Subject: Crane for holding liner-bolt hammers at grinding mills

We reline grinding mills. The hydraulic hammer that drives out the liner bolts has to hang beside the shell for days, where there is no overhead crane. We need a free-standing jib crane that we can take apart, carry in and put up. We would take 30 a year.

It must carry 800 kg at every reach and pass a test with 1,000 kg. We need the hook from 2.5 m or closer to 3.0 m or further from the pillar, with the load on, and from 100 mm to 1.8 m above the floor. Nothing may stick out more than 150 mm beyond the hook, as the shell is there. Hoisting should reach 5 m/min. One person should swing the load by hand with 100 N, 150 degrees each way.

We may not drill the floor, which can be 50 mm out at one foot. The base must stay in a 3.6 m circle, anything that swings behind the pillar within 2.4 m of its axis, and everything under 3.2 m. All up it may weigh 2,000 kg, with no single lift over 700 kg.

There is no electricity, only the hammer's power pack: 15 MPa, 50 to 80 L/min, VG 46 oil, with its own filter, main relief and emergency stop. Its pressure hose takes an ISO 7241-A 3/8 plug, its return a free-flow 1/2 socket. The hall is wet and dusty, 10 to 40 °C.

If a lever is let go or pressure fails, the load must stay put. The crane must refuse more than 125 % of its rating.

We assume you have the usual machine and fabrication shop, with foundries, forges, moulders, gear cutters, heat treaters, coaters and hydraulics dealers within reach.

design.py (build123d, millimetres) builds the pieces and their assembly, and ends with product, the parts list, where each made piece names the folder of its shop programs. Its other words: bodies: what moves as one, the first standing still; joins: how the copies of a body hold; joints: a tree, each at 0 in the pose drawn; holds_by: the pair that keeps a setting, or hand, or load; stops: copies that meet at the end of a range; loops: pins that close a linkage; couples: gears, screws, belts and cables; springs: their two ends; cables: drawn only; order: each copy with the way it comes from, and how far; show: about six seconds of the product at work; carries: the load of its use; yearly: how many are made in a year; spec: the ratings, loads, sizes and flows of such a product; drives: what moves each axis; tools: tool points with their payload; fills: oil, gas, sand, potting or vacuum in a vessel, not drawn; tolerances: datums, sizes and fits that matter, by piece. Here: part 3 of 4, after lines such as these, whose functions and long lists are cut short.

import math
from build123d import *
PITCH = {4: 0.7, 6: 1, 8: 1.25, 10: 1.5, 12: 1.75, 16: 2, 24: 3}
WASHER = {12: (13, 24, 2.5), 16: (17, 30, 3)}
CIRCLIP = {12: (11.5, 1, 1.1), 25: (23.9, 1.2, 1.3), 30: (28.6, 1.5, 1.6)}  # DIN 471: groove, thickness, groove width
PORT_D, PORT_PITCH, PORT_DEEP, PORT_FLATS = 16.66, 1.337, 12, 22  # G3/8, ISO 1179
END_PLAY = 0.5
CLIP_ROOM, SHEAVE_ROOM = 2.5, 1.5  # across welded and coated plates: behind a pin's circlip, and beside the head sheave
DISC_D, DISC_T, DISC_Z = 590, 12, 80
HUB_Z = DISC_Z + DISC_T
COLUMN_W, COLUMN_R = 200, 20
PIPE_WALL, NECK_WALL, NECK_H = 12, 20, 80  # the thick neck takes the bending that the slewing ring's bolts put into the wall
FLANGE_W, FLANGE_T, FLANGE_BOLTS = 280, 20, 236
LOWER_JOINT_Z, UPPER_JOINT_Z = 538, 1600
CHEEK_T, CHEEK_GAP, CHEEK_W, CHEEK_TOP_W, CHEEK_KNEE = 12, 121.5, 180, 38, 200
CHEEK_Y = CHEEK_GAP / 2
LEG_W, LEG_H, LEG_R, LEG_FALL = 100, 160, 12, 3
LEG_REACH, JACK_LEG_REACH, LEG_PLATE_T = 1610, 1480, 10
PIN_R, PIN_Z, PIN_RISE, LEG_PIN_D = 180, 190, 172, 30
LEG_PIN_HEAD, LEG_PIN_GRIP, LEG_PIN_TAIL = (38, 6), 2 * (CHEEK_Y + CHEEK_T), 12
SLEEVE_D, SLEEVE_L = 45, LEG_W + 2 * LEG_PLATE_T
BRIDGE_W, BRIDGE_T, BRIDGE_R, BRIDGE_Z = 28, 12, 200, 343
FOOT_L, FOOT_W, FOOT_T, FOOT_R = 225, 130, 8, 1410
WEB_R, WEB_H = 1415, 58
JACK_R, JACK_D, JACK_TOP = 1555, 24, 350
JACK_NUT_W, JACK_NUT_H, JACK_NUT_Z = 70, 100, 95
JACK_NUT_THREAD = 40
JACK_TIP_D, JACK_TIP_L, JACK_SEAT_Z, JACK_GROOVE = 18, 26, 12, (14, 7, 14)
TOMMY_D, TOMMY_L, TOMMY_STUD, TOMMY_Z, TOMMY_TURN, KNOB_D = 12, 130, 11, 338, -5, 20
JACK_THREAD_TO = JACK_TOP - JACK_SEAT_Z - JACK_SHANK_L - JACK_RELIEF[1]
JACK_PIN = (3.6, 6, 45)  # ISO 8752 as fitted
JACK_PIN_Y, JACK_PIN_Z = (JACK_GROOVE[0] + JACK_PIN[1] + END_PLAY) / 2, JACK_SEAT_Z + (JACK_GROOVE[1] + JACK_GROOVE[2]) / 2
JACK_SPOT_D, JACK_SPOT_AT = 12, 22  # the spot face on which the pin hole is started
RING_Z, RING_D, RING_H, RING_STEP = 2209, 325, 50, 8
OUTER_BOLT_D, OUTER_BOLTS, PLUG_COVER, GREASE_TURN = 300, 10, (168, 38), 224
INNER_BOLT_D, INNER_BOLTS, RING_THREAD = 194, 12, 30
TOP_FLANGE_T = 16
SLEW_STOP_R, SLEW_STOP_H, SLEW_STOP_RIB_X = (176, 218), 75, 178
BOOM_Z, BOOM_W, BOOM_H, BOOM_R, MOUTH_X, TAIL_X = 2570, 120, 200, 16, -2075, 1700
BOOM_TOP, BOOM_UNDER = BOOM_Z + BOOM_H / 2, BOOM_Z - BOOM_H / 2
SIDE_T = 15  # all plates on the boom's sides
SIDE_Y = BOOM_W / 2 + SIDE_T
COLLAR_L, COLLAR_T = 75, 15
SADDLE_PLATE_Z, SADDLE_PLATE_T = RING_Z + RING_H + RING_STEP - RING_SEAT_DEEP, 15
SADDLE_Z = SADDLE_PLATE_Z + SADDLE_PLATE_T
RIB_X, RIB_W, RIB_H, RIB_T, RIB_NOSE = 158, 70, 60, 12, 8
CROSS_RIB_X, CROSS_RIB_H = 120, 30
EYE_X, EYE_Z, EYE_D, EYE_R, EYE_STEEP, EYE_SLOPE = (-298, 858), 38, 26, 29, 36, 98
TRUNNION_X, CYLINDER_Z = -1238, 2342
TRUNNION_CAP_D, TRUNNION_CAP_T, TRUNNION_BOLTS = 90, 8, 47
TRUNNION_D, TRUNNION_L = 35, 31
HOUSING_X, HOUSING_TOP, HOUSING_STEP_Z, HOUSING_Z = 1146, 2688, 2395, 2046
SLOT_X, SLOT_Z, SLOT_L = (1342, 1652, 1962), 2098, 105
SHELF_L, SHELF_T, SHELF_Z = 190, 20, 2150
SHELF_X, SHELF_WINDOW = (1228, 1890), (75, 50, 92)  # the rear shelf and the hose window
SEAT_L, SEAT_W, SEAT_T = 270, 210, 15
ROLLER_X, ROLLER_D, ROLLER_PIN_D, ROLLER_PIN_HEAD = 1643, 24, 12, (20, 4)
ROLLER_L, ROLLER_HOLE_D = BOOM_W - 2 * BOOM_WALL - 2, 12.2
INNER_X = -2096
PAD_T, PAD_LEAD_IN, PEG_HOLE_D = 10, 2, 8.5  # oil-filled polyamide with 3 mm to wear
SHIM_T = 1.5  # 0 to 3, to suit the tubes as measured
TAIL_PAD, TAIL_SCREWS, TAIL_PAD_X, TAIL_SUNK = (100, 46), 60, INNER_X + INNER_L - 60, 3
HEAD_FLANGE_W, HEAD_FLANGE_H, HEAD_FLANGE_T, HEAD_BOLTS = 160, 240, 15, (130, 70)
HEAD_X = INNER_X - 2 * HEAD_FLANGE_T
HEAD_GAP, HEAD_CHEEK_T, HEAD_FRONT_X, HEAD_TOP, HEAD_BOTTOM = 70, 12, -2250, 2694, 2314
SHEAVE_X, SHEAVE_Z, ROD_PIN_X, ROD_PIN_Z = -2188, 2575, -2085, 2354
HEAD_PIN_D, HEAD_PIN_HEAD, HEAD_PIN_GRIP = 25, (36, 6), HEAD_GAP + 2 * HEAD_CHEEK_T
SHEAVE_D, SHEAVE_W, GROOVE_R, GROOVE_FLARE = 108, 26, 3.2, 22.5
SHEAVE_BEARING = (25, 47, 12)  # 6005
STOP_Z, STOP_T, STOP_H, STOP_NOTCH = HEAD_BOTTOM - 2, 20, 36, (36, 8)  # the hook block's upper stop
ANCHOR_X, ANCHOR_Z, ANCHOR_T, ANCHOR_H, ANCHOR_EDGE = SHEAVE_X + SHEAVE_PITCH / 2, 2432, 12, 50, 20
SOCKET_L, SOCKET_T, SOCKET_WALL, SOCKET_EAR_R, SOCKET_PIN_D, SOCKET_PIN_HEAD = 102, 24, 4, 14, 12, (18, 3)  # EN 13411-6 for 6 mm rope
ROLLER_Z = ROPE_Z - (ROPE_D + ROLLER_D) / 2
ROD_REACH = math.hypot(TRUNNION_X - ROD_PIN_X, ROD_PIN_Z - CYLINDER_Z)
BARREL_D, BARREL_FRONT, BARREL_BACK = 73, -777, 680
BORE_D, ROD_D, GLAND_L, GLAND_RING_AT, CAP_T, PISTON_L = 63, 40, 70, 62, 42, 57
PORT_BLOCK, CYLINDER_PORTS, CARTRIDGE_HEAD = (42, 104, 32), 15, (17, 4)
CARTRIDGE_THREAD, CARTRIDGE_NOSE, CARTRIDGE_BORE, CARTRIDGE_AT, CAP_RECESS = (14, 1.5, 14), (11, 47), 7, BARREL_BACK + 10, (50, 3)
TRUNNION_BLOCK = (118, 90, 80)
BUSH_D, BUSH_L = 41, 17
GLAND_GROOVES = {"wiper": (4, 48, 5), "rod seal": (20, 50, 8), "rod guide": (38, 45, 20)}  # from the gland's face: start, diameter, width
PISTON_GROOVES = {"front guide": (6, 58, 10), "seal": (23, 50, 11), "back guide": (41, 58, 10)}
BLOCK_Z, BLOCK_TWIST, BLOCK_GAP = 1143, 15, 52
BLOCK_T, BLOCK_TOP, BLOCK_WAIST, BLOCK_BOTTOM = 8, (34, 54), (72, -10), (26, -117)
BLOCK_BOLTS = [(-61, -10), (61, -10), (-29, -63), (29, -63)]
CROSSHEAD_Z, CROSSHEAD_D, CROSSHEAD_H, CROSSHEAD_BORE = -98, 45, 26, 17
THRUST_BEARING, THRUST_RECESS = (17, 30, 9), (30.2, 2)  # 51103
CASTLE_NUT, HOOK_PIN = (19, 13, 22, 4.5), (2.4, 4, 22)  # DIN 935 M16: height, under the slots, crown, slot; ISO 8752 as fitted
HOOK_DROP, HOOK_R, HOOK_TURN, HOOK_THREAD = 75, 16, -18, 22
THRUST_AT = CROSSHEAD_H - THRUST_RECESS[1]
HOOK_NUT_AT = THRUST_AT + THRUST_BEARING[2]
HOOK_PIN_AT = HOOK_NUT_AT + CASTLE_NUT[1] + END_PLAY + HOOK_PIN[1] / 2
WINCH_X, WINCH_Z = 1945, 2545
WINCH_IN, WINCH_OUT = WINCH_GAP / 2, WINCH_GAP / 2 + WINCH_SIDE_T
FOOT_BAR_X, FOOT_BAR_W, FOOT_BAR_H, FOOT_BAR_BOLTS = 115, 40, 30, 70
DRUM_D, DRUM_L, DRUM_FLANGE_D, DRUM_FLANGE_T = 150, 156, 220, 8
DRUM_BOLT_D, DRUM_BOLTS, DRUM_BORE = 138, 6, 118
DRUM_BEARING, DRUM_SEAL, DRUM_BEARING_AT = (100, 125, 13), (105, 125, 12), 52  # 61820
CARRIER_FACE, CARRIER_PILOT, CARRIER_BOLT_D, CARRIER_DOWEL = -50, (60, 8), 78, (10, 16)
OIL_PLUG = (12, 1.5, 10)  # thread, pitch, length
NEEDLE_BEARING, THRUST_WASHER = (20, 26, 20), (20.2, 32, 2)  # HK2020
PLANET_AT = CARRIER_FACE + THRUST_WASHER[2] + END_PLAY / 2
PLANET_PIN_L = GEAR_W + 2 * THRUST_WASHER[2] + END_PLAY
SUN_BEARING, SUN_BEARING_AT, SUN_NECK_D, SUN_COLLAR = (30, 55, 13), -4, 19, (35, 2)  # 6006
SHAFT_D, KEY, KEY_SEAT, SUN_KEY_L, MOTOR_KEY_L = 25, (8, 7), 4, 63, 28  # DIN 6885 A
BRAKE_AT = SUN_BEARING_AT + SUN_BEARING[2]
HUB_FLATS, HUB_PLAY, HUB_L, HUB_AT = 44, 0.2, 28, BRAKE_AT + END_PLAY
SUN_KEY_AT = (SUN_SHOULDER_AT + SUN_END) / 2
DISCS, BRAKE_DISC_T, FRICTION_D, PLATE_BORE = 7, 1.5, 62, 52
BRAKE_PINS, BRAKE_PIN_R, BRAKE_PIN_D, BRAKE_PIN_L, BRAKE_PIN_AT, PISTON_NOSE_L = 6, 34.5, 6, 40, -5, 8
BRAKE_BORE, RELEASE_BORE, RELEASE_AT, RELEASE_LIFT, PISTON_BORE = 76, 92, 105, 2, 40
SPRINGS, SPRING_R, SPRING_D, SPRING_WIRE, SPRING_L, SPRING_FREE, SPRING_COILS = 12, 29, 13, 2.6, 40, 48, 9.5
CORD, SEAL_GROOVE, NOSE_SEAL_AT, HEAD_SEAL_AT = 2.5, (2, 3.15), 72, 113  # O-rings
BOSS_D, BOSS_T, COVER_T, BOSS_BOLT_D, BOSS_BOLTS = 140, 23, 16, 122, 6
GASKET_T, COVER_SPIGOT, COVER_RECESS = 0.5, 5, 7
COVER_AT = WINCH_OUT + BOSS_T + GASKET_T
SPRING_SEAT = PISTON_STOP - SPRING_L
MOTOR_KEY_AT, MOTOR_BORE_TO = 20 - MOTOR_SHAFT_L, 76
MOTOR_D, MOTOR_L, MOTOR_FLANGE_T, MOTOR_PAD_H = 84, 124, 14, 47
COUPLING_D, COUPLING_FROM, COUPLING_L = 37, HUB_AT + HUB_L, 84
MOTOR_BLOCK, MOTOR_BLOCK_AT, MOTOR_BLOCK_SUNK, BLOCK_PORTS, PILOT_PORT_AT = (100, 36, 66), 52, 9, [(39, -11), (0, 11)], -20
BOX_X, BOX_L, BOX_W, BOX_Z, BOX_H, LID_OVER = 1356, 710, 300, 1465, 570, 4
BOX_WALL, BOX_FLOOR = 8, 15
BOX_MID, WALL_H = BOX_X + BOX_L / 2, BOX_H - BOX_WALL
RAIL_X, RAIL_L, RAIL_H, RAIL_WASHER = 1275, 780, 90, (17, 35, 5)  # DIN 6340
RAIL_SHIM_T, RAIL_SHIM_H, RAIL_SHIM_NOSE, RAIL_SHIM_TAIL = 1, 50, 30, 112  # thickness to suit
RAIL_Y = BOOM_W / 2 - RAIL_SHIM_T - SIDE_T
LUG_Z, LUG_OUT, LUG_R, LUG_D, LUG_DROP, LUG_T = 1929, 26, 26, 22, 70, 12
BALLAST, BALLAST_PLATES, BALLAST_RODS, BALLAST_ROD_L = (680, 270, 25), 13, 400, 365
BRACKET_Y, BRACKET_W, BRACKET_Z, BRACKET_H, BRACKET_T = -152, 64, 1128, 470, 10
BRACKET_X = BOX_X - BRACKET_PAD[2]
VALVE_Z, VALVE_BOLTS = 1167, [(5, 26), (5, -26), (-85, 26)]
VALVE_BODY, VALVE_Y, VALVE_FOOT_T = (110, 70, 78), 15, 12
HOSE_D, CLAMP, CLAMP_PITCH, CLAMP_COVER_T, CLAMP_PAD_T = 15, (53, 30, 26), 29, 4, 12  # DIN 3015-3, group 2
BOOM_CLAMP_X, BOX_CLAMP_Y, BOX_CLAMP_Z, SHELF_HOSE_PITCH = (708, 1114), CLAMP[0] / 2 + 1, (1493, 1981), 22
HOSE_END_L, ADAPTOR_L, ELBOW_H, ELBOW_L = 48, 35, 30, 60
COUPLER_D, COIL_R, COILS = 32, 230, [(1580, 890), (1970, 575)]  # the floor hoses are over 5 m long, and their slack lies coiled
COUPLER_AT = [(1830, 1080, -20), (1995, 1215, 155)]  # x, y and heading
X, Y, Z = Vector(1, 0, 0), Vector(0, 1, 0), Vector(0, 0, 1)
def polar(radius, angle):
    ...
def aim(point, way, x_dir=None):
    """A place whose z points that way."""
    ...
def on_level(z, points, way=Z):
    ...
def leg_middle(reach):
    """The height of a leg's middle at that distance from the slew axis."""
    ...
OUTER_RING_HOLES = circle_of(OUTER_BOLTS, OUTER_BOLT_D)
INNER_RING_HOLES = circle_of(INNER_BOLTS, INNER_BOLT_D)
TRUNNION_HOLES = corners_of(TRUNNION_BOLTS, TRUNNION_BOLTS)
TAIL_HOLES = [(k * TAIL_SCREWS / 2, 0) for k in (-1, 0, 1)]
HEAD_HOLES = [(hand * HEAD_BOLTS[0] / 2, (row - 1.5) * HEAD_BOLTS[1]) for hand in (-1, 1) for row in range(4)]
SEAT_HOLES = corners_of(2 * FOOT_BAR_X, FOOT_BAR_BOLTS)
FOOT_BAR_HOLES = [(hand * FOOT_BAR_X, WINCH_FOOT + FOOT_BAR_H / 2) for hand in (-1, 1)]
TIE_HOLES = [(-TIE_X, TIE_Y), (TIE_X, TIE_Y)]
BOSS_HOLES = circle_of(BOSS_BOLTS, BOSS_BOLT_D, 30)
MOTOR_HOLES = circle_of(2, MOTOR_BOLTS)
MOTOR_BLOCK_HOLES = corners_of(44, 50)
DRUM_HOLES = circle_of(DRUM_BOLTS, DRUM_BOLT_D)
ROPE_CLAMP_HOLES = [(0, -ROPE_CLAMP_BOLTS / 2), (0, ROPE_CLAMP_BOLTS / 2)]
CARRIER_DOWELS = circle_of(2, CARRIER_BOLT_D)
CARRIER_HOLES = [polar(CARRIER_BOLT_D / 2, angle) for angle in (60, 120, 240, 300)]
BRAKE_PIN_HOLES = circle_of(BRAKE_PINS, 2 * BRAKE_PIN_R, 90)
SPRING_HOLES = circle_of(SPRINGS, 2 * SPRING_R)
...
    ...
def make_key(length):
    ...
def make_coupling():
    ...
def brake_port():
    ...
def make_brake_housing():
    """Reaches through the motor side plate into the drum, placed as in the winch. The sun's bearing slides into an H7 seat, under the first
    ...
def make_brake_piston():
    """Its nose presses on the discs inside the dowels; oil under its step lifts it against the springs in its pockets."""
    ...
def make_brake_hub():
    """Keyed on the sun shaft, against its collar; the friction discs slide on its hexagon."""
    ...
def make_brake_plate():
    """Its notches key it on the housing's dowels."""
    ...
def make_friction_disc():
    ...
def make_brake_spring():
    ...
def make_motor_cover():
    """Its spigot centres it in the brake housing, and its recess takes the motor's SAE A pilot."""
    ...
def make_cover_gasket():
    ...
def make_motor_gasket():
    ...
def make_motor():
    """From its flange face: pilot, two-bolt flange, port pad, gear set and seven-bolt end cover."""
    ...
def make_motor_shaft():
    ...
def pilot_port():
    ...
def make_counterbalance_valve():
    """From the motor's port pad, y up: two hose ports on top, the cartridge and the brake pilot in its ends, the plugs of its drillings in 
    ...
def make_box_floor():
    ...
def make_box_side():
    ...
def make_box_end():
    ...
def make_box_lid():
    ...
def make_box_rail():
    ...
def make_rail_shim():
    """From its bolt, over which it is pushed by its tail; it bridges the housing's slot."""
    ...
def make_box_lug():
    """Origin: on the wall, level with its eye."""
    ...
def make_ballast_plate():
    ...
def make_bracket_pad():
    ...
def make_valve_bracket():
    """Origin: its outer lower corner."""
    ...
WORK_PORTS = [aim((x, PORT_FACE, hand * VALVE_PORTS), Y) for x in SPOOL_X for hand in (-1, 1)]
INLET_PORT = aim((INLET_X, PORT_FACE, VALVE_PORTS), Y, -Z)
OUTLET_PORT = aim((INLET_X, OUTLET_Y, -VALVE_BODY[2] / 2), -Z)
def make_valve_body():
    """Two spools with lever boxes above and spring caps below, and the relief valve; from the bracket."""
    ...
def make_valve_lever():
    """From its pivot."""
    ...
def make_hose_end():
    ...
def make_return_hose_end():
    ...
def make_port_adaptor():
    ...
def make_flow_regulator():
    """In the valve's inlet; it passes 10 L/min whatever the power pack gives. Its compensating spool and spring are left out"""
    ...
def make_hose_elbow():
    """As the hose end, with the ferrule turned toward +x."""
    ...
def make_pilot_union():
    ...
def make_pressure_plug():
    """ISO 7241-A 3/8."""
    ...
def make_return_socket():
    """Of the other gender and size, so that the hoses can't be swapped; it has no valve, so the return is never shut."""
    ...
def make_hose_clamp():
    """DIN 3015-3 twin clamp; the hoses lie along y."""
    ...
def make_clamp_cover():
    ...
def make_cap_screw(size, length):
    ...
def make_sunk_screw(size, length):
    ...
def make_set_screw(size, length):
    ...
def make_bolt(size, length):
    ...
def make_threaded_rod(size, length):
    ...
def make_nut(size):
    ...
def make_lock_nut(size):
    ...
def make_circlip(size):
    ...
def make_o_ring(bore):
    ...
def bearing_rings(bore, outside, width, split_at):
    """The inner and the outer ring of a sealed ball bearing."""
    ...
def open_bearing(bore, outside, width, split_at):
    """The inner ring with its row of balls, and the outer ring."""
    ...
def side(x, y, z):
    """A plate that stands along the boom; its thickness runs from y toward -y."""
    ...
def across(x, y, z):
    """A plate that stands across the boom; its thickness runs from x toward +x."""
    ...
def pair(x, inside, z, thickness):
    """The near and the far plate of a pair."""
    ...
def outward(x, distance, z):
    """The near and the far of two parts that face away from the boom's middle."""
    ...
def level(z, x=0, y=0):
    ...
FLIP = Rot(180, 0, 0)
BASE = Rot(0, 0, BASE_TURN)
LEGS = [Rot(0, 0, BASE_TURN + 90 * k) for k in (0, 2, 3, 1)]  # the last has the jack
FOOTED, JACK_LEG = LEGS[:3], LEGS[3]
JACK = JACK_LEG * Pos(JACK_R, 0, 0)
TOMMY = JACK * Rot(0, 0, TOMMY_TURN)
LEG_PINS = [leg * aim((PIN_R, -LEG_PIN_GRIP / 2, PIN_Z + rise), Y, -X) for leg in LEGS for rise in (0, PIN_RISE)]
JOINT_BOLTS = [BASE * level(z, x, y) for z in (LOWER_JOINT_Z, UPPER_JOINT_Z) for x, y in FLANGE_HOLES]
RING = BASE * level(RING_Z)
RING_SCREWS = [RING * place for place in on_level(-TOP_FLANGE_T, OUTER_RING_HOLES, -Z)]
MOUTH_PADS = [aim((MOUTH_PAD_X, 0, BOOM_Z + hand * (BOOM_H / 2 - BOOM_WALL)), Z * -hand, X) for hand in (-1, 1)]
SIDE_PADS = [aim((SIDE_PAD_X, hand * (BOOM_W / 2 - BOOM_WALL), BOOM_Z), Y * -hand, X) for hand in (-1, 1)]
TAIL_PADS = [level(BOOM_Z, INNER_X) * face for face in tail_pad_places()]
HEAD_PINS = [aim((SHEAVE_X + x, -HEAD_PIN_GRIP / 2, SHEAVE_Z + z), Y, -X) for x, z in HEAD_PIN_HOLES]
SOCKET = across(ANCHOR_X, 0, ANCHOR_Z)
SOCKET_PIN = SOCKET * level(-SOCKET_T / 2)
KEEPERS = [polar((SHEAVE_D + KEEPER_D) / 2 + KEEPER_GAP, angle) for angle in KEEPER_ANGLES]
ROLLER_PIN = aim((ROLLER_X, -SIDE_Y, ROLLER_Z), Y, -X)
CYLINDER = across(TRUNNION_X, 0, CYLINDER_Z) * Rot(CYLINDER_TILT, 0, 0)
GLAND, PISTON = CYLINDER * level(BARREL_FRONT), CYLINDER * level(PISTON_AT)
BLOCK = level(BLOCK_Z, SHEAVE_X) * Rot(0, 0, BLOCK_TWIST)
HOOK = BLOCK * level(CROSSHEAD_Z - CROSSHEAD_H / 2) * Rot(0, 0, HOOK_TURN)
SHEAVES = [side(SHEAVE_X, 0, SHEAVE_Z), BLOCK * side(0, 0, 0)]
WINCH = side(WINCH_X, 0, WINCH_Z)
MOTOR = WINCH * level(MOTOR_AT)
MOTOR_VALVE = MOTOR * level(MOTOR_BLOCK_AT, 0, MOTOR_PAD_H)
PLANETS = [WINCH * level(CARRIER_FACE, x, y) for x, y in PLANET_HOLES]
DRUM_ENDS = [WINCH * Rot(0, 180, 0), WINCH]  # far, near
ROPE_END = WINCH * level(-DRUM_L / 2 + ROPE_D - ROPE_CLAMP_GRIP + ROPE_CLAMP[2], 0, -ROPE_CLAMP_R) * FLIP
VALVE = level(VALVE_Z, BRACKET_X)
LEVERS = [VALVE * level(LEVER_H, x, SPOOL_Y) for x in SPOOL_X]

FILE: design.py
RAIL_BOLTS = [place for x in SLOT_X[::2] for place in outward(x, SIDE_Y, SLOT_Z)]
RAIL_SHIMS = [aim((x, hand * (BOOM_W / 2 - RAIL_SHIM_T), SLOT_Z), Y * hand, way) for x, way in zip(SLOT_X[::2], (X, -X)) for hand in (-1, 1)]
CLAMPS = [aim((x, 0, BOOM_UNDER), -Z, Y) for x in BOOM_CLAMP_X] + [aim((BOX_X, hand * BOX_CLAMP_Y, z), -X, Y) for z in BOX_CLAMP_Z for hand in (-1, 1)]
ADAPTORS = [CYLINDER * level(BARREL_BACK + PORT_BLOCK[2], 0, hand * CYLINDER_PORTS) for hand in (-1, 1)]
REGULATOR = VALVE * INLET_PORT
HOSE_ENDS = [*[place * level(ADAPTOR_L) for place in ADAPTORS], *[VALVE * port for port in WORK_PORTS]]
RETURN_END = VALVE * OUTLET_PORT
ELBOWS = [*[MOTOR_VALVE * aim((x, MOTOR_BLOCK[1], z), Y, -X) for x, z in BLOCK_PORTS], REGULATOR * level(ADAPTOR_L)]
UNIONS = [WINCH * brake_port(), MOTOR_VALVE * pilot_port()]
COUPLERS = [aim((x, y, COUPLER_D / 2), Vector(*polar(1, turn))) for x, y, turn in COUPLER_AT]


if __name__ == "__main__":
    hub_cheek, column_flange, leg_tube_, leg_ear, leg_bridge, leg_sleeve = make_hub_cheek(), make_column_flange(), make_leg_tube(), make_leg_ear(), make_leg_bridge(), make_leg_sleeve()
    leg_fall = level(PIN_Z, PIN_R) * Rot(0, LEG_FALL, 0)
    small_inner, small_outer = bearing_rings(*SHEAVE_BEARING, 32)
    drum_inner, drum_outer = open_bearing(*DRUM_BEARING, 110)
    sun_inner, sun_outer = open_bearing(*SUN_BEARING, 39)
    bearing_seats = (-SHEAVE_W / 2, SHEAVE_W / 2 - SHEAVE_BEARING[2])
    sheave_sides = [turn * level(SHEAVE_W / 2) for turn in (FLIP, Rot())]

    def copies(piece, places):
        return [place * piece for place in places]

    assembly = Compound(children=[
        BASE * level(DISC_Z) * make_hub_disc(),  # Hub disc-1
        BASE * level(HUB_Z) * make_hub_tube(),  # Hub tube-1
        *copies(hub_cheek, [leg * place for leg in LEGS for place in pair(COLUMN_W / 2, CHEEK_Y, HUB_Z, CHEEK_T)]),  # Hub cheek
        *copies(column_flange, [BASE * level(z) * turn * level(-FLANGE_T) for z in (LOWER_JOINT_Z, UPPER_JOINT_Z) for turn in (Rot(), FLIP)]),  # Column flange
        BASE * level(LOWER_JOINT_Z + FLANGE_T) * make_lower_column(),  # Lower column-1
        BASE * level(UPPER_JOINT_Z + FLANGE_T) * make_upper_column(),  # Upper column-1
        RING * level(-TOP_FLANGE_T - NECK_H) * make_column_neck(),  # Column neck-1
        RING * level(-TOP_FLANGE_T) * make_top_flange(),  # Top flange-1
        *copies(make_bolt(16, 65), [place * FLIP * level(FLANGE_T) for place in JOINT_BOLTS]),  # Column bolt
        *copies(make_ring(*WASHER[16]), [place * level(FLANGE_T) for place in JOINT_BOLTS]),  # Column washer
        *copies(make_nut(16), [place * level(FLANGE_T + WASHER[16][2]) for place in JOINT_BOLTS]),  # Column nut
        *copies(leg_tube_, [leg * leg_fall for leg in FOOTED]),  # Leg tube
        JACK_LEG * leg_fall * make_jack_leg_tube(),  # Jack leg tube-1
        *copies(leg_ear, [leg * place for leg in LEGS for place in pair(PIN_R, LEG_W / 2, PIN_Z, LEG_PLATE_T)]),  # Leg ear
        *copies(leg_bridge, [leg * level(BRIDGE_Z, BRIDGE_R + BRIDGE_W / 2) for leg in LEGS]),  # Leg bridge
        *copies(leg_sleeve, [leg * side(PIN_R, SLEEVE_L / 2, PIN_Z) for leg in LEGS]),  # Leg sleeve
        *copies(make_leg_end_plate(), [leg * across(LEG_REACH, 0, FOOT_T) for leg in FOOTED]),  # Leg end plate
        *copies(make_foot_web(), [leg * across(WEB_R, 0, FOOT_T) for leg in FOOTED]),  # Foot web
        *copies(make_foot_pad(), [leg * level(0, FOOT_R + FOOT_L / 2) for leg in FOOTED]),  # Foot pad
        *copies(make_leg_pin(), LEG_PINS),  # Leg pin
        *copies(make_circlip(30), [place * level(LEG_PIN_GRIP + CLIP_ROOM) for place in LEG_PINS]),  # Leg pin circlip
        JACK_LEG * across(JACK_LEG_REACH, 0, leg_middle(JACK_LEG_REACH)) * make_jack_end_plate(),  # Jack end plate-1
        JACK * level(JACK_NUT_Z) * make_jack_nut(),  # Jack nut-1
        TOMMY * level(JACK_SEAT_Z) * make_jack_screw(),  # Jack screw-1
        JACK * make_jack_pad(),  # Jack pad-1

        JACK * aim((JACK_SPOT_AT - JACK_PIN[2], JACK_PIN_Y, JACK_PIN_Z), X) * make_ring(*JACK_PIN, 0.4),  # Jack pad pin-1
        TOMMY * aim((0, 0, TOMMY_Z), X) * make_tommy_bar(),  # Tommy bar-1
        *copies(make_ball_knob(), [TOMMY * aim((hand * TOMMY_L / 2, 0, TOMMY_Z), X * hand) for hand in (-1, 1)]),  # Ball knob

        RING * make_slew_outer_ring(),  # Slew outer ring-1
        level(RING_Z) * make_slew_inner_ring(),  # Slew inner ring-1
        RING * make_slew_balls(),  # Slew balls-1
        *copies(make_cap_screw(4, 6), [RING * place for place in plug_cover_screws()]),  # Slew cover screw
        *copies(make_grease_nipple(), [RING * grease_port(), level(BOOM_Z) * tail_grease_port()]),  # Grease nipple
        *copies(make_slew_seal(), [RING * level(z) for z in (RING_STEP + 2, RING_H - 7)]),  # Slew seal
        *copies(make_ring(*WASHER[12]), RING_SCREWS),  # Outer ring washer
        *copies(make_cap_screw(12, 40), [place * level(WASHER[12][2]) for place in RING_SCREWS]),  # Outer ring screw
        *copies(make_ring(*WASHER[12]), on_level(SADDLE_Z, INNER_RING_HOLES)),  # Inner ring washer
        *copies(make_bolt(12, 35), on_level(SADDLE_Z + WASHER[12][2], INNER_RING_HOLES)),  # Inner ring bolt

        level(BOOM_Z) * make_outer_boom(),  # Outer boom-1
        *copies(make_collar_side(), pair(MOUTH_X, BOOM_W / 2, BOOM_Z, COLLAR_T)),  # Collar side
        *copies(make_collar_plate(), [level(z, MOUTH_X) for z in (BOOM_UNDER - COLLAR_T, BOOM_TOP)]),  # Collar plate
        *copies(make_hanger(), pair(TRUNNION_X, BOOM_W / 2, CYLINDER_Z, SIDE_T)),  # Hanger
        *copies(make_saddle_cheek(), pair(0, BOOM_W / 2, SADDLE_Z, SIDE_T)),  # Saddle cheek
        level(SADDLE_Z) * FLIP * make_saddle_plate(),  # Saddle plate-1
        *copies(make_saddle_rib(), [Rot(0, 0, turn) * across(x - RIB_T / 2, SIDE_Y, SADDLE_Z) for turn in (180, 0) for x in (-RIB_X, RIB_X)]),  # Saddle rib
        *copies(make_saddle_cross_rib(), [across(x - SIDE_T / 2, 0, SADDLE_Z) for x in (-SLEW_STOP_RIB_X, -CROSS_RIB_X, CROSS_RIB_X)]),  # Saddle cross rib
        level(SADDLE_PLATE_Z - SLEW_STOP_H) * Rot(0, 0, 180) * make_slew_stop(),  # Slew stop-1
        *copies(make_lifting_eye(), [level(BOOM_TOP, x) * Rot(0, 0, turn) * side(0, SIDE_T / 2, 0) for x, turn in zip(EYE_X, (0, 180))]),  # Lifting eye
        *copies(make_housing_side(), pair(TAIL_X, BOOM_W / 2, HOUSING_Z, SIDE_T)),  # Housing side
        *copies(make_housing_shelf(), [level(SHELF_Z, x) for x in SHELF_X]),  # Housing shelf
        level(HOUSING_STEP_Z, WINCH_X) * make_winch_seat(),  # Winch seat-1
        *copies(make_clamp_pad(), CLAMPS),  # Clamp pad
        *copies(make_mouth_shim(), MOUTH_PADS),  # Mouth shim
        *copies(make_mouth_pad(), [place * level(SHIM_T) for place in MOUTH_PADS]),  # Mouth pad
        *copies(make_side_shim(), SIDE_PADS),  # Side shim
        *copies(make_side_pad(), [place * level(SHIM_T) for place in SIDE_PADS]),  # Side pad
        *copies(make_cap_screw(8, 30), [level(BOOM_Z) * place for place in boom_screw_places(COLLAR_T)]),  # Mouth screw
        side(ROLLER_X, ROLLER_L / 2, ROLLER_Z) * make_rope_roller(),  # Rope roller-1
        ROLLER_PIN * make_roller_pin(),  # Roller pin-1
        ROLLER_PIN * level(2 * SIDE_Y + CLIP_ROOM) * make_circlip(12),  # Roller circlip-1

        level(BOOM_Z, INNER_X) * make_inner_boom(),  # Inner boom-1
        across(INNER_X - HEAD_FLANGE_T, 0, BOOM_Z) * make_boom_flange(),  # Boom flange-1
        *copies(make_tail_shim(), TAIL_PADS),  # Tail shim
        *copies(make_tail_pad(), [place * level(SHIM_T) for place in TAIL_PADS]),  # Tail pad
        *copies(make_sunk_screw(6, 16), [place * level(SHIM_T + PAD_T - TAIL_SUNK, *hole) for place in TAIL_PADS for hole in TAIL_HOLES]),  # Tail screw
        across(HEAD_X, 0, BOOM_Z) * make_head_plate(),  # Head plate-1
        *copies(make_head_cheek(), pair(SHEAVE_X, HEAD_GAP / 2, SHEAVE_Z, HEAD_CHEEK_T)),  # Head cheek
        SOCKET * level(-ANCHOR_T / 2) * make_rope_anchor(),  # Rope anchor-1
        *copies(make_rope_keeper(), [side(SHEAVE_X + x, HEAD_GAP / 2, SHEAVE_Z + z) for x, z in KEEPERS]),  # Rope keeper
        across(SHEAVE_X - STOP_T / 2, 0, STOP_Z) * make_block_stop(),  # Block stop-1
        *copies(make_ring(*WASHER[12]), [aim((HEAD_X, y, BOOM_Z + z), -X) for y, z in HEAD_HOLES]),  # Head washer
        *copies(make_cap_screw(12, 35), [aim((HEAD_X - WASHER[12][2], y, BOOM_Z + z), -X) for y, z in HEAD_HOLES]),  # Head screw
        *copies(make_head_pin(), HEAD_PINS),  # Head pin
        *copies(make_circlip(25), [place * level(HEAD_PIN_GRIP + CLIP_ROOM) for place in HEAD_PINS]),  # Head pin circlip
        *copies(make_sheave(), SHEAVES),  # Sheave
        *copies(small_inner, [place * level(z) for place in SHEAVES for z in bearing_seats]),  # Sheave bearing inner
        *copies(small_outer, [place * level(z) for place in SHEAVES for z in bearing_seats]),  # Sheave bearing outer
        *copies(make_head_pin_spacer(), [SHEAVES[0] * place for place in sheave_sides]),  # Head pin spacer
        SOCKET * make_wedge_socket(),  # Wedge socket-1
        SOCKET * make_socket_wedge(),  # Socket wedge-1
        SOCKET_PIN * make_socket_pin(),  # Socket pin-1
        SOCKET_PIN * level(SOCKET_T + END_PLAY) * Rot(0, 0, 180) * make_circlip(12),  # Socket circlip-1

        CYLINDER * make_cylinder_barrel(),  # Cylinder barrel-1
        CYLINDER * cartridge_port() * make_holding_valve(),  # Holding valve-1
        GLAND * make_cylinder_gland(),  # Cylinder gland-1
        GLAND * level(GLAND_RING_AT) * make_o_ring(BORE_D - 2 * SEAL_GROOVE[0]),  # Gland ring-1
        CYLINDER * level(-ROD_REACH) * make_cylinder_rod(),  # Cylinder rod-1
        PISTON * make_cylinder_piston(),  # Cylinder piston-1
        GLAND * level(GLAND_GROOVES["wiper"][0]) * make_seal(*GLAND_GROOVES["wiper"][1:], ROD_D),  # Rod wiper-1
        GLAND * level(GLAND_GROOVES["rod seal"][0]) * make_seal(*GLAND_GROOVES["rod seal"][1:], ROD_D),  # Rod seal-1
        GLAND * level(GLAND_GROOVES["rod guide"][0]) * make_ring(ROD_D + 0.08, *GLAND_GROOVES["rod guide"][1:]),  # Rod guide ring-1
        PISTON * level(PISTON_GROOVES["seal"][0]) * make_seal(*PISTON_GROOVES["seal"][1:], BORE_D),  # Piston seal-1
        *copies(make_ring(PISTON_GROOVES["front guide"][1], BORE_D - 0.08, PISTON_GROOVES["front guide"][2]), [PISTON * level(PISTON_GROOVES[at][0]) for at in ("front guide", "back guide")]),  # Piston guide ring
        *copies(make_ring(TRUNNION_D, BUSH_D, BUSH_L, 0.5), outward(TRUNNION_X, TRUNNION_BLOCK[0] / 2 - BUSH_L, CYLINDER_Z)),  # Trunnion bush
        *copies(make_trunnion_pin(), [place * FLIP for place in outward(TRUNNION_X, SIDE_Y, CYLINDER_Z)]),  # Trunnion pin
        *copies(make_cap_screw(8, 20), [place * Pos(*hole) for place in outward(TRUNNION_X, SIDE_Y + TRUNNION_CAP_T, CYLINDER_Z) for hole in TRUNNION_HOLES]),  # Trunnion screw

        *copies(make_block_cheek(), [BLOCK * place for place in pair(0, BLOCK_GAP / 2, 0, BLOCK_T)]),  # Block cheek
        *copies(make_axle_spacer(), [SHEAVES[1] * place for place in sheave_sides]),  # Axle spacer
        BLOCK * side(0, 0, 0) * make_block_axle(),  # Block axle-1
        BLOCK * side(0, 0, CROSSHEAD_Z) * make_crosshead(),  # Crosshead-1
        *copies(make_block_spacer(), [BLOCK * side(x, BLOCK_GAP / 2, z) for x, z in BLOCK_BOLTS]),  # Block spacer
        *copies(make_bolt(8, 80), [BLOCK * aim((x, BLOCK_GAP / 2 + BLOCK_T, z), Y) for x, z in BLOCK_BOLTS]),  # Block bolt
        *copies(make_lock_nut(8), [BLOCK * side(x, -BLOCK_GAP / 2 - BLOCK_T, z) for x, z in BLOCK_BOLTS]),  # Block nut
        HOOK * make_hook(),  # Hook-1
        HOOK * make_hook_latch(),  # Hook latch-1
        HOOK * level(THRUST_AT) * make_ring(THRUST_BEARING[0] + 1, THRUST_BEARING[1], THRUST_BEARING[2] / 2 - 0.02, 0.3),  # Thrust bearing seat-1
        HOOK * level(THRUST_AT + THRUST_BEARING[2] / 2) * make_ring(*THRUST_BEARING[:2], THRUST_BEARING[2] / 2, 0.3),  # Thrust bearing race-1
        HOOK * level(HOOK_NUT_AT) * make_hook_nut(),  # Hook nut-1
        HOOK * aim((-HOOK_PIN[2] / 2, 0, HOOK_PIN_AT), X) * make_ring(*HOOK_PIN, 0.3),  # Hook pin-1

        WINCH * level(WINCH_IN) * make_winch_motor_side(),  # Winch motor side-1
        WINCH * level(-WINCH_OUT) * make_winch_far_side(),  # Winch far side-1
        *copies(make_winch_foot_bar(), [WINCH * Pos(*hole) for hole in FOOT_BAR_HOLES]),  # Winch foot bar
        *copies(make_tie_bar(), [WINCH * Pos(*hole) for hole in TIE_HOLES]),  # Tie bar
        *copies(make_bolt(10, 25), [end * place for end in DRUM_ENDS for place in on_level(WINCH_OUT, FOOT_BAR_HOLES)]),  # Foot bar bolt
        *copies(make_cap_screw(8, 20), [end * place for end in DRUM_ENDS for place in on_level(WINCH_OUT, TIE_HOLES)]),  # Tie screw
        *copies(make_cap_screw(12, 45), [level(HOUSING_STEP_Z + SEAT_T + FOOT_BAR_H, WINCH_X + x, y) for x, y in SEAT_HOLES]),  # Winch screw
        WINCH * make_drum_barrel(),  # Drum barrel-1
        *copies(make_drum_flange(), [end * level(DRUM_L / 2) for end in DRUM_ENDS]),  # Drum flange
        *copies(make_sunk_screw(6, 20), [end * place for end in DRUM_ENDS for place in on_level(DRUM_L / 2 + DRUM_FLANGE_T, DRUM_HOLES)]),  # Drum screw
        ROPE_END * make_rope_clamp(),  # Rope clamp-1
        *copies(make_cap_screw(6, 20), [ROPE_END * place for place in on_level(0, ROPE_CLAMP_HOLES, -Z)]),  # Rope clamp screw
        WINCH * make_rope_wraps(),  # Rope wraps-1
        *copies(drum_inner, [end * level(DRUM_BEARING_AT) for end in DRUM_ENDS]),  # Drum bearing inner
        *copies(drum_outer, [end * level(DRUM_BEARING_AT) for end in DRUM_ENDS]),  # Drum bearing outer
        *copies(make_ring(*DRUM_SEAL, 0.5), [end * level(DRUM_L / 2 - DRUM_SEAL[2]) for end in DRUM_ENDS]),  # Drum seal
        WINCH * level(-WINCH_IN) * make_planet_carrier(),  # Planet carrier-1
        *copies(make_cap_screw(10, 25), [WINCH * place for place in on_level(-WINCH_OUT, CARRIER_HOLES, -Z)]),  # Carrier screw
        *copies(make_ring(0, CARRIER_DOWEL[0], 24, 1), [WINCH * level(-WINCH_OUT, *hole) for hole in CARRIER_DOWELS]),  # Carrier dowel
        WINCH * level(-WINCH_IN - CARRIER_PILOT[1]) * FLIP * make_set_screw(*OIL_PLUG[::2]),  # Oil plug-1
        *copies(make_planet_pin(), PLANETS),  # Planet pin
        *copies(make_planet(), [place * level(PLANET_AT - CARRIER_FACE) for place in PLANETS]),  # Planet
        *copies(make_ring(*NEEDLE_BEARING, 0.3), [place * level((PLANET_PIN_L - NEEDLE_BEARING[2]) / 2) for place in PLANETS]),  # Needle bearing
        *copies(make_ring(*THRUST_WASHER), [place * level(z) for place in PLANETS for z in (0, PLANET_PIN_L - THRUST_WASHER[2])]),  # Thrust washer
        WINCH * make_sun_shaft(),  # Sun shaft-1
        WINCH * level(SUN_BEARING_AT) * sun_inner,  # Sun bearing inner-1
        WINCH * level(SUN_BEARING_AT) * sun_outer,  # Sun bearing outer-1
        WINCH * level(SUN_BEARING_AT - CIRCLIP[30][1]) * make_circlip(30),  # Sun circlip-1
        WINCH * key_place(SUN_KEY_AT) * make_key(SUN_KEY_L),  # Sun key-1
        MOTOR * key_place(MOTOR_KEY_AT) * make_key(MOTOR_KEY_L),  # Motor key-1
        WINCH * level(COUPLING_FROM) * make_coupling(),  # Coupling-1
        WINCH * make_brake_housing(),  # Brake housing-1
        *copies(make_ring(0, BRAKE_PIN_D, BRAKE_PIN_L, 0.6), [WINCH * level(BRAKE_PIN_AT, *hole) for hole in BRAKE_PIN_HOLES]),  # Brake dowel
        WINCH * level(HUB_AT) * make_brake_hub(),  # Brake hub-1
        *copies(make_brake_plate(), [WINCH * level(BRAKE_AT + 2 * k * BRAKE_DISC_T) for k in range(DISCS + 1)]),  # Brake plate
        *copies(make_friction_disc(), [WINCH * level(BRAKE_AT + (2 * k + 1) * BRAKE_DISC_T) for k in range(DISCS)]),  # Friction disc
        WINCH * make_brake_piston(),  # Brake piston-1
        WINCH * level(NOSE_SEAL_AT) * make_o_ring(BRAKE_BORE - 2 * SEAL_GROOVE[0]),  # Piston nose ring-1
        WINCH * level(HEAD_SEAL_AT) * make_o_ring(RELEASE_BORE - 2 * SEAL_GROOVE[0]),  # Piston head ring-1
        *copies(make_brake_spring(), [WINCH * level(SPRING_SEAT, *hole) for hole in SPRING_HOLES]),  # Brake spring
        WINCH * level(COVER_AT - GASKET_T) * make_cover_gasket(),  # Cover gasket-1
        WINCH * level(COVER_AT) * make_motor_cover(),  # Motor cover-1
        MOTOR * level(-GASKET_T) * make_motor_gasket(),  # Motor gasket-1
        *copies(make_cap_screw(8, 50), [WINCH * place for place in on_level(COVER_AT + COVER_T, BOSS_HOLES)]),  # Cover screw
        MOTOR * make_motor(),  # Motor-1
        MOTOR * make_motor_shaft(),  # Motor shaft-1
        *copies(make_cap_screw(12, 30), [MOTOR * place for place in on_level(MOTOR_FLANGE_T, MOTOR_HOLES)]),  # Motor screw
        MOTOR_VALVE * make_counterbalance_valve(),  # Counterbalance valve-1
        *copies(make_cap_screw(8, 40), [MOTOR_VALVE * aim((x, MOTOR_BLOCK[1] - MOTOR_BLOCK_SUNK, z), Y) for x, z in MOTOR_BLOCK_HOLES]),  # Motor block screw

        level(BOX_Z, BOX_MID) * make_box_floor(),  # Box floor-1
        *copies(make_box_side(), pair(BOX_MID, BOX_W / 2 - BOX_WALL, BOX_Z, BOX_WALL)),  # Box side
        *copies(make_box_end(), [across(x, 0, BOX_Z) for x in (BOX_X, BOX_X + BOX_L - BOX_WALL)]),  # Box end
        level(BOX_Z + BOX_H - BOX_WALL, BOX_MID) * make_box_lid(),  # Box lid-1
        *copies(make_box_rail(), pair(RAIL_X, RAIL_Y, BOX_Z + BOX_H, SIDE_T)),  # Box rail
        *copies(make_box_lug(), [level(LUG_Z, BOX_MID) * Rot(0, 0, turn) * across(-LUG_T / 2, BOX_W / 2, 0) for turn in (180, 0)]),  # Box lug
        *copies(make_ballast_plate(), [level(BOX_Z + BOX_FLOOR + k * BALLAST[2], BOX_MID) for k in range(BALLAST_PLATES)]),  # Ballast plate
        *copies(make_threaded_rod(16, BALLAST_ROD_L), [level(BOX_Z + BALLAST_ROD_L, BOX_MID + x) for x, _ in BALLAST_HOLES]),  # Ballast rod
        *copies(make_nut(16), [level(BOX_Z + BOX_FLOOR + BALLAST_PLATES * BALLAST[2], BOX_MID + x) for x, _ in BALLAST_HOLES]),  # Ballast nut
        *copies(make_rail_shim(), RAIL_SHIMS),  # Rail shim
        *copies(make_ring(*RAIL_WASHER), RAIL_BOLTS),  # Rail washer
        *copies(make_bolt(16, 55), [place * level(RAIL_WASHER[2]) for place in RAIL_BOLTS]),  # Rail bolt
        *copies(make_nut(16), [place * level(RAIL_Y - SIDE_Y) * FLIP for place in RAIL_BOLTS]),  # Rail nut

        across(BRACKET_X, BRACKET_Y + BRACKET_W / 2, BRACKET_PAD_Z) * make_bracket_pad(),  # Bracket pad-1
        across(BRACKET_X - BRACKET_T, BRACKET_Y, BRACKET_Z) * make_valve_bracket(),  # Valve bracket-1
        *copies(make_cap_screw(8, 20), [aim((BRACKET_X - BRACKET_T, BRACKET_Y + y, BRACKET_Z + z), -X) for y, z in BRACKET_HOLES]),  # Bracket screw
        VALVE * make_valve_body(),  # Valve body-1
        *copies(make_valve_lever(), LEVERS),  # Valve lever
        *copies(make_port_adaptor(), ADAPTORS),  # Port adaptor
        REGULATOR * make_flow_regulator(),  # Flow regulator-1
        *copies(make_hose_end(), HOSE_ENDS),  # Hose end
        RETURN_END * make_return_hose_end(),  # Return hose end-1
        *copies(make_hose_elbow(), ELBOWS),  # Hose elbow
        *copies(make_pilot_union(), UNIONS),  # Pilot union
        COUPLERS[0] * make_pressure_plug(),  # Pressure plug-1
        COUPLERS[1] * make_return_socket(),  # Return socket-1
        *copies(make_hose_clamp(), [place * level(CLAMP_PAD_T) for place in CLAMPS]),  # Hose clamp
        *copies(make_clamp_cover(), [place * level(CLAMP_PAD_T + CLAMP[2]) for place in CLAMPS]),  # Clamp cover
        *copies(make_bolt(8, 40), [place * level(CLAMP_PAD_T + CLAMP[2] + CLAMP_COVER_T) for place in CLAMPS]),  # Clamp bolt
    ])


# ================================================================ the product
S355, S235, DC01, C45, ALLOY, CASE, BRONZE, NYLON = "structural steel S355", "mild steel S235", "steel DC01", "steel C45", "alloy steel 42CrMo4", "case-hardening steel 16MnCr5", "phosphor bronze", "PA6"
ORANGE, BLUE, RED, GREY, BLACK, ZINC, BRIGHT = "#e8860a paint", "#14589c paint", "#a81a34 paint", "#63665f paint", "blackened steel", "zinc steel", "steel"
SLEW_RING = "four-point ball slewing ring 325 x 165 x 58, gearless, sealed, static rating 470 kN"
RAM = "hydraulic cylinder 63/40 x 1200, mid trunnion, 21 MPa"
ORBITAL = "orbital hydraulic motor 80 cm3, SAE A, keyed 25 shaft, 20 MPa"
HAND_VALVE = "lever valve 40 L/min, 25 MPa, spring-centred: telescope spool with 4 MPa port reliefs, hoist spool with 7.7 MPa port relief, inlet relief"
ROPE_SOCKET = "wedge socket EN 13411-6 for 6 mm rope, with wedge and pin"
SHANK_HOOK, THRUST = "forged shank hook 1 t with latch and cross-drilled shank", "thrust ball bearing 51103"


def made(count, body, material, finish, **more):
    return count, body, {"material": material, "finish": finish, **more}


def bought(count, body, name, finish=BLACK, material=None, **more):
    return count, body, {"bought": name, "finish": finish, **({"material": material} if material else {}), **more}


def thread(place, size, depth, male=False, pitch=None):
    return {"male": male, "d": size, "pitch": pitch or PITCH[size], "from": tuple(place.position), "to": tuple((place * level(-depth)).position)}


def ports(places):
    return [thread(place, PORT_D, PORT_DEEP + 3, pitch=PORT_PITCH) for place in places]


STUD = [thread(Pos(), PORT_D, PORT_DEEP, True, PORT_PITCH)]
PLANET_BODIES = ["planet 1", "planet 2", "planet 3"]

# Screws and bolts are class 10.9. Those in tapped holes, plain nuts and the ball knobs are set with threadlocker (sealing where oil stands behind them), which is no piece here
# name: copies, the body that carries them (or one for each copy), what it is
PIECES = {
    "Hub disc": made(1, "base", S355, ORANGE),
    "Hub tube": made(1, "base", S355, ORANGE),
    "Hub cheek": made(8, "base", S355, ORANGE),
    "Column flange": made(4, "base", S355, ORANGE),
    "Lower column": made(1, "base", S355, ORANGE),
    "Upper column": made(1, "base", S355, ORANGE),
    "Column neck": made(1, "base", S355, ORANGE),
    "Top flange": made(1, "base", S355, ORANGE),
    "Column bolt": bought(8, "base", "ISO4017 M16x65"),
    "Column washer": bought(8, "base", "ISO7089 M16"),
    "Column nut": bought(8, "base", "ISO4032 M16"),
    "Leg tube": made(3, "base", S355, BLUE),
    "Jack leg tube": made(1, "base", S355, BLUE),
    "Leg ear": made(8, "base", S355, BLUE),
    "Leg bridge": made(4, "base", S355, BLUE),
    "Leg sleeve": made(4, "base", S355, BLUE),

    "Leg end plate": made(3, "base", S355, BLUE),
    "Foot web": made(3, "base", S355, BLUE),
    "Foot pad": made(3, "base", S355, BLUE),
    "Leg pin": made(8, "base", ALLOY, BLACK),
    "Leg pin circlip": bought(8, "base", "circlip DIN 471 30 x 1.5", material="spring steel", flexible=True),
    "Jack end plate": made(1, "base", S355, BLUE),
    "Jack nut": made(1, "base", S355, BLUE, threads=[thread(level(JACK_NUT_THREAD), JACK_D, JACK_NUT_THREAD)]),
    "Jack screw": made(1, "jack", C45, BLACK, threads=[thread(level(JACK_THREAD_TO), JACK_D, JACK_THREAD_TO - JACK_TIP_L, True)]),
    "Jack pad": made(1, "jack pad", C45, BLACK),
    "Jack pad pin": bought(1, "jack pad", "spring pin ISO 8752 6 x 45", material="spring steel"),
    "Tommy bar": made(1, "tommy bar", ALLOY, BLACK),
    "Ball knob": bought(2, "tommy bar", "ball knob DIN 319 20 x M6", "black plastic", "bakelite", threads=[thread(FLIP, 6, TOMMY_STUD + 2)]),
    "Slew outer ring": bought(1, "base", SLEW_RING, BRIGHT, ALLOY, threads=[*[thread(place, 12, RING_THREAD) for place in on_level(0, OUTER_RING_HOLES, -Z)], thread(grease_port(), 6, 10),
                                                                            *[thread(place, 4, 8) for place in plug_cover_screws()]]),
    "Slew inner ring": bought(1, "boom", SLEW_RING, BLACK, ALLOY, threads=[thread(place, 12, RING_THREAD) for place in on_level(RING_STEP + RING_H, INNER_RING_HOLES)]),
    "Slew balls": bought(1, "base", SLEW_RING, BRIGHT, "bearing steel 100Cr6"),
    "Slew cover screw": bought(4, "base", "ISO4762 M4x6"),
    "Grease nipple": bought(2, ["base", "boom"], "grease nipple DIN 3405 M6", BLACK, "steel", threads=[thread(Pos(), 6, 6, True)]),
    "Slew seal": bought(2, "base", SLEW_RING, "black rubber", "rubber NBR"),
    "Outer ring washer": bought(OUTER_BOLTS, "base", "ISO7089 M12"),
    "Outer ring screw": bought(OUTER_BOLTS, "base", "ISO4762 M12x40"),
    "Inner ring washer": bought(INNER_BOLTS, "boom", "ISO7089 M12", ORANGE),
    "Inner ring bolt": bought(INNER_BOLTS, "boom", "ISO4017 M12x35", ORANGE),
    "Outer boom": made(1, "boom", S355, ORANGE),
    "Collar side": made(2, "boom", S355, ORANGE),
    "Collar plate": made(2, "boom", S355, ORANGE),
    "Hanger": made(2, "boom", S355, ORANGE),
    "Saddle cheek": made(2, "boom", S355, ORANGE),
    "Saddle plate": made(1, "boom", S355, ORANGE),
    "Saddle rib": made(4, "boom", S355, ORANGE),
    "Saddle cross rib": made(3, "boom", S355, ORANGE),
    "Slew stop": made(1, "boom", S355, ORANGE),
    "Lifting eye": made(2, "boom", S355, ORANGE),
    "Housing side": made(2, "boom", S355, ORANGE),
    "Housing shelf": made(2, "boom", S355, ORANGE),
    "Winch seat": made(1, "boom", S355, ORANGE),
    "Clamp pad": made(6, "boom", S355, ORANGE),
    "Mouth shim": made(2, "boom", DC01, ZINC),
    "Mouth pad": made(2, "boom", NYLON, "black plastic"),
    "Side shim": made(2, "boom", DC01, ZINC),
    "Side pad": made(2, "boom", NYLON, "black plastic"),
    "Mouth screw": bought(12, "boom", "ISO4762 M8x30"),
    "Rope roller": made(1, "rope roller", BRONZE, "bronze"),
    "Roller pin": made(1, "boom", ALLOY, BLACK),
    "Roller circlip": bought(1, "boom", "circlip DIN 471 12 x 1", material="spring steel", flexible=True),
    "Inner boom": made(1, "inner boom", S355, "#1c1d1f paint"),
    "Boom flange": made(1, "inner boom", S355, "#33383b paint"),
    "Tail shim": made(4, "inner boom", DC01, ZINC),
    "Tail pad": made(4, "inner boom", NYLON, "black plastic"),
    "Tail screw": bought(12, "inner boom", "ISO10642 M6x16"),
    "Head plate": made(1, "inner boom", S355, ORANGE),
    "Head cheek": made(2, "inner boom", S355, ORANGE),
    "Rope anchor": made(1, "inner boom", S355, ORANGE),
    "Rope keeper": made(2, "inner boom", S235, ORANGE),
    "Block stop": made(1, "inner boom", S355, ORANGE),
    "Head washer": bought(8, "inner boom", "ISO7089 M12"),
    "Head screw": bought(8, "inner boom", "ISO4762 M12x35"),
    "Head pin": made(2, "inner boom", ALLOY, BLACK),
    "Head pin circlip": bought(2, "inner boom", "circlip DIN 471 25 x 1.2", material="spring steel", flexible=True),
    "Sheave": made(2, ["head sheave", "block sheave"], C45, BLACK),
    "Sheave bearing inner": bought(4, 2 * ["inner boom"] + 2 * ["hook block"], "BEARING 6005", BRIGHT),
    "Sheave bearing outer": bought(4, 2 * ["head sheave"] + 2 * ["block sheave"], "BEARING 6005", BRIGHT),
    "Head pin spacer": made(2, "inner boom", S235, ZINC),
    "Wedge socket": bought(1, "inner boom", ROPE_SOCKET, ZINC, "cast steel"),
    "Socket wedge": bought(1, "inner boom", ROPE_SOCKET, ZINC, "cast steel"),
    "Socket pin": bought(1, "inner boom", ROPE_SOCKET, ZINC, ALLOY),
    "Socket circlip": bought(1, "inner boom", "circlip DIN 471 12 x 1", material="spring steel", flexible=True),
    "Cylinder barrel": bought(1, "cylinder", RAM, BLUE, "steel", threads=[*ports(on_level(BARREL_BACK + PORT_BLOCK[2], [(0, CYLINDER_PORTS), (0, -CYLINDER_PORTS)])),
                                                                          thread(cartridge_port(), CARTRIDGE_THREAD[0], CARTRIDGE_THREAD[2] + 3, pitch=CARTRIDGE_THREAD[1])]),
    "Holding valve": bought(1, "cylinder", "counterbalance cartridge M14 x 1.5 with face seal, set at 6 MPa, pilot 3 : 1", ZINC, "steel", threads=[thread(Pos(), *CARTRIDGE_THREAD[::2], True, CARTRIDGE_THREAD[1])]),
    "Cylinder gland": bought(1, "cylinder", RAM, BLUE, "steel"),
    "Gland ring": bought(1, "cylinder", RAM, "black rubber", "rubber NBR"),
    "Cylinder rod": bought(1, "rod", RAM, "chrome", "steel"),
    "Cylinder piston": bought(1, "rod", RAM, BRIGHT, "steel"),
    "Rod wiper": bought(1, "cylinder", RAM, "black rubber", "TPU"),
    "Rod seal": bought(1, "cylinder", RAM, "blue plastic", "TPU"),
    "Rod guide ring": bought(1, "cylinder", RAM, "brown plastic", "phenolic laminate"),
    "Piston seal": bought(1, "rod", RAM, "blue plastic", "TPU"),
    "Piston guide ring": bought(2, "rod", RAM, "brown plastic", "phenolic laminate"),
    "Trunnion bush": bought(2, "cylinder", RAM, "bronze", BRONZE),
    "Trunnion pin": made(2, "boom", C45, BLUE),
    "Trunnion screw": bought(8, "boom", "ISO4762 M8x20"),
    "Block cheek": made(2, "hook block", S355, RED),
    "Axle spacer": made(2, "hook block", S235, ZINC),
    "Block axle": made(1, "hook block", ALLOY, RED),
    "Crosshead": made(1, "crosshead", ALLOY, BLACK),
    "Block spacer": made(4, "hook block", S235, BLACK),
    "Block bolt": bought(4, "hook block", "ISO4017 M8x80"),
    "Block nut": bought(4, "hook block", "ISO7040 M8"),
    "Hook": bought(1, "hook", SHANK_HOOK, BLACK, ALLOY, threads=[thread(level(HOOK_NUT_AT + HOOK_THREAD), 16, HOOK_THREAD + 1, True)]),
    "Hook latch": bought(1, "hook", SHANK_HOOK, "brass", "steel"),  # hinged and sprung as sold
    "Thrust bearing seat": bought(1, "crosshead", THRUST, BRIGHT, "bearing steel 100Cr6"),
    "Thrust bearing race": bought(1, "hook", THRUST, BRIGHT, "bearing steel 100Cr6"),
    "Hook nut": bought(1, "hook", "castle nut DIN 935 M16, class 10", BLACK, "steel", threads=[thread(level(CASTLE_NUT[0]), 16, CASTLE_NUT[0])]),
    "Hook pin": bought(1, "hook", "spring pin ISO 8752 4 x 22", material="spring steel"),
    "Winch motor side": made(1, "boom", S355, BLUE),
    "Winch far side": made(1, "boom", S355, BLUE),
    "Winch foot bar": made(2, "boom", S235, BLUE),
    "Tie bar": made(2, "boom", S235, ZINC),
    "Foot bar bolt": bought(4, "boom", "ISO4017 M10x25", BLUE),
    "Tie screw": bought(4, "boom", "ISO4762 M8x20", BLUE),
    "Winch screw": bought(4, "boom", "ISO4762 M12x45"),
    "Drum barrel": made(1, "drum", ALLOY, BLACK),
    "Drum flange": made(2, "drum", S355, BLUE),
    "Drum screw": bought(2 * DRUM_BOLTS, "drum", "ISO10642 M6x20"),
    "Rope clamp": made(1, "drum", C45, ZINC),
    "Rope clamp screw": bought(2, "drum", "ISO4762 M6x20"),
    "Rope wraps": bought(1, "drum", "wire rope 6 mm 6x19 IWRC 1960, 25 kN, as wound on the drum", "#4a4a46 paint", "steel"),  # one with the running rope; its wraps come and go
    "Drum bearing inner": bought(2, "boom", "ball bearing 61820", BRIGHT, "bearing steel 100Cr6", grams=120),
    "Drum bearing outer": bought(2, "drum", "ball bearing 61820", BRIGHT, "bearing steel 100Cr6", grams=190),
    "Drum seal": bought(2, "drum", "rotary shaft seal 105 x 125 x 12", "black rubber", "rubber NBR"),
    "Planet carrier": made(1, "boom", ALLOY, BLACK),
    "Carrier screw": bought(4, "boom", "ISO4762 M10x25"),
    "Carrier dowel": bought(2, "boom", "ISO2338 10x24", BRIGHT),
    "Oil plug": bought(1, "boom", "taper plug DIN 906 M12 x 1.5", BLACK, "steel", threads=[thread(Pos(), *OIL_PLUG[::2], True, OIL_PLUG[1])]),
    "Planet pin": made(3, "boom", CASE, BRIGHT),
    "Planet": made(3, PLANET_BODIES, CASE, BRIGHT),
    "Needle bearing": bought(3, PLANET_BODIES, "drawn cup needle bearing HK2020", BRIGHT, "bearing steel 100Cr6", grams=24),
    "Thrust washer": bought(6, "boom", "bronze thrust washer 20 x 32 x 2", "bronze", BRONZE),
    "Sun shaft": made(1, "sun", CASE, BRIGHT),
    "Sun bearing inner": bought(1, "sun", "ball bearing 6006", BRIGHT, "bearing steel 100Cr6", grams=40),
    "Sun bearing outer": bought(1, "boom", "ball bearing 6006", BRIGHT, "bearing steel 100Cr6", grams=80),
    "Sun circlip": bought(1, "sun", "circlip DIN 471 30 x 1.5", material="spring steel", flexible=True),
    "Sun key": bought(1, "sun", f"parallel key DIN 6885 A 8 x 7 x {SUN_KEY_L}", BRIGHT, C45),
    "Motor key": bought(1, "sun", f"parallel key DIN 6885 A 8 x 7 x {MOTOR_KEY_L}", BRIGHT, C45),
    "Coupling": made(1, "sun", ALLOY, BRIGHT),
    "Brake housing": made(1, "boom", C45, BLUE),
    "Brake dowel": bought(BRAKE_PINS, "boom", "hardened dowel pin ISO 8734 6 x 40", BRIGHT, "bearing steel 100Cr6"),
    "Brake hub": made(1, "sun", ALLOY, BRIGHT),
    "Brake plate": made(DISCS + 1, "boom", "spring steel", BRIGHT),
    "Friction disc": bought(DISCS, "sun", "sintered wet friction disc 62 x 1.5, hexagon 44", "bronze", "steel"),
    "Brake piston": made(1, "brake piston", C45, BRIGHT),
    "Piston nose ring": bought(1, "brake piston", "ORING 72x2.5", "black rubber", "rubber NBR"),
    "Piston head ring": bought(1, "brake piston", "ORING 88x2.5", "black rubber", "rubber NBR"),
    "Brake spring": made(SPRINGS, "boom", "spring steel", BLACK),
    "Cover gasket": bought(1, "boom", "oil paper gasket 139 x 94 x 0.5", "grey paper", "card"),
    "Motor cover": made(1, "boom", C45, BLUE),
    "Motor gasket": bought(1, "boom", "oil paper gasket SAE A", "grey paper", "card"),
    "Cover screw": bought(BOSS_BOLTS, "boom", "ISO4762 M8x50", BLUE),
    "Motor": bought(1, "boom", ORBITAL, "#70726f paint", "cast iron", grams=5300, threads=[thread(aim((x, MOTOR_PAD_H, MOTOR_BLOCK_AT + z), Y), 8, 16) for x, z in MOTOR_BLOCK_HOLES]),
    "Motor shaft": bought(1, "sun", ORBITAL, BRIGHT, CASE, grams=650),
    "Motor screw": bought(2, "boom", "ISO4762 M12x30"),
    "Counterbalance valve": bought(1, "boom", "counterbalance valve block with brake shuttle, 25 MPa", ZINC, "steel",
                                   threads=[*ports([aim((x, MOTOR_BLOCK[1], z), Y) for x, z in BLOCK_PORTS]), thread(pilot_port(), 8, 11, pitch=1)]),
    "Motor block screw": bought(4, "boom", "ISO4762 M8x40"),
    "Box floor": made(1, "boom", S235, ORANGE, threads=[thread(place, 16, BOX_FLOOR) for place in on_level(BOX_FLOOR, BALLAST_HOLES)]),
    "Box side": made(2, "boom", S235, ORANGE),
    "Box end": made(2, "boom", S235, ORANGE),
    "Box lid": made(1, "boom", S235, ORANGE),
    "Box rail": made(2, "boom", S355, ORANGE),
    "Box lug": made(2, "boom", S355, ORANGE),
    "Ballast plate": made(BALLAST_PLATES, "boom", S235, "grey paint"),
    "Ballast rod": bought(2, "boom", f"ROD M16x{BALLAST_ROD_L}"),
    "Ballast nut": bought(2, "boom", "ISO4032 M16"),
    "Rail shim": made(4, "boom", DC01, ORANGE),
    "Rail washer": bought(4, "boom", "heavy washer DIN 6340 17 x 35 x 5", BLACK, "steel"),
    "Rail bolt": bought(4, "boom", "ISO4017 M16x55"),
    "Rail nut": bought(4, "boom", "ISO4032 M16"),
    "Bracket pad": made(1, "boom", S355, ORANGE),
    "Valve bracket": made(1, "boom", S355, GREY),
    "Bracket screw": bought(5, "boom", "ISO4762 M8x20"),
    "Valve body": bought(1, "boom", HAND_VALVE, "#2f3133 paint", "cast iron", grams=4100,
                         threads=[*ports([*WORK_PORTS, INLET_PORT, OUTLET_PORT]), *[thread(aim((0, y, z), -X), 8, VALVE_FOOT_T) for y, z in VALVE_BOLTS]]),
    "Valve lever": bought(2, ["telescope lever", "hoist lever"], HAND_VALVE, ZINC, "steel", grams=130),
    "Port adaptor": bought(2, "cylinder", "port adaptor G3/8 male to female, with face seal", ZINC, "steel", threads=[*STUD, *ports([level(ADAPTOR_L)])]),
    "Flow regulator": bought(1, "boom", "pressure-compensated two-way flow regulator, fixed at 10 L/min, 25 MPa, G3/8 male to female, with face seal", ZINC, "steel", threads=[*STUD, *ports([level(ADAPTOR_L)])]),
    "Hose end": bought(6, 2 * ["cylinder"] + 4 * ["boom"], "crimped hose end DN 8 with swivel stud G3/8 and face seal", ZINC, "steel", threads=STUD),
    "Return hose end": bought(1, "boom", "crimped hose end DN 12 with swivel stud G3/8 and face seal", ZINC, "steel", threads=STUD),
    "Hose elbow": bought(3, "boom", "crimped hose elbow DN 8 with swivel stud G3/8 and face seal", ZINC, "steel", threads=STUD),
    "Pilot union": bought(2, "boom", "pilot hose end DN 3 with swivel stud M8 x 1 taper", ZINC, "steel", threads=[thread(Pos(), 8, 8, True, 1)]),
    "Pressure plug": bought(1, "base", "quick coupler plug ISO 7241-A 3/8", ZINC, "steel"),
    "Return socket": bought(1, "base", "free-flow quick coupler socket 1/2, without valve", ZINC, "steel"),
    "Hose clamp": bought(6, "boom", "twin hose clamp DIN 3015-3, group 2, 15 mm", "black plastic", "PP"),
    "Clamp cover": bought(6, "boom", "cover plate for twin clamp DIN 3015-3", ZINC, "steel"),
    "Clamp bolt": bought(6, "boom", "ISO4017 M8x40", ZINC),
}


def each(name, *numbers):
    """The copies of a piece, or those with these numbers."""
    return [f"{name}-{k}" for k in numbers or range(1, PIECES[name][0] + 1)]


def every(*names):
    return [copy for name in names for copy in each(name)]


def bodies():
    found = {}
    for name, (count, body, _) in PIECES.items():
        for copy, carrier in zip(each(name), [body] * count if isinstance(body, str) else body):
            found.setdefault(carrier, []).append(copy)
    return found


def joined(how, copies, *others):
    return [[copy, other, how] for copy in copies for other in others]
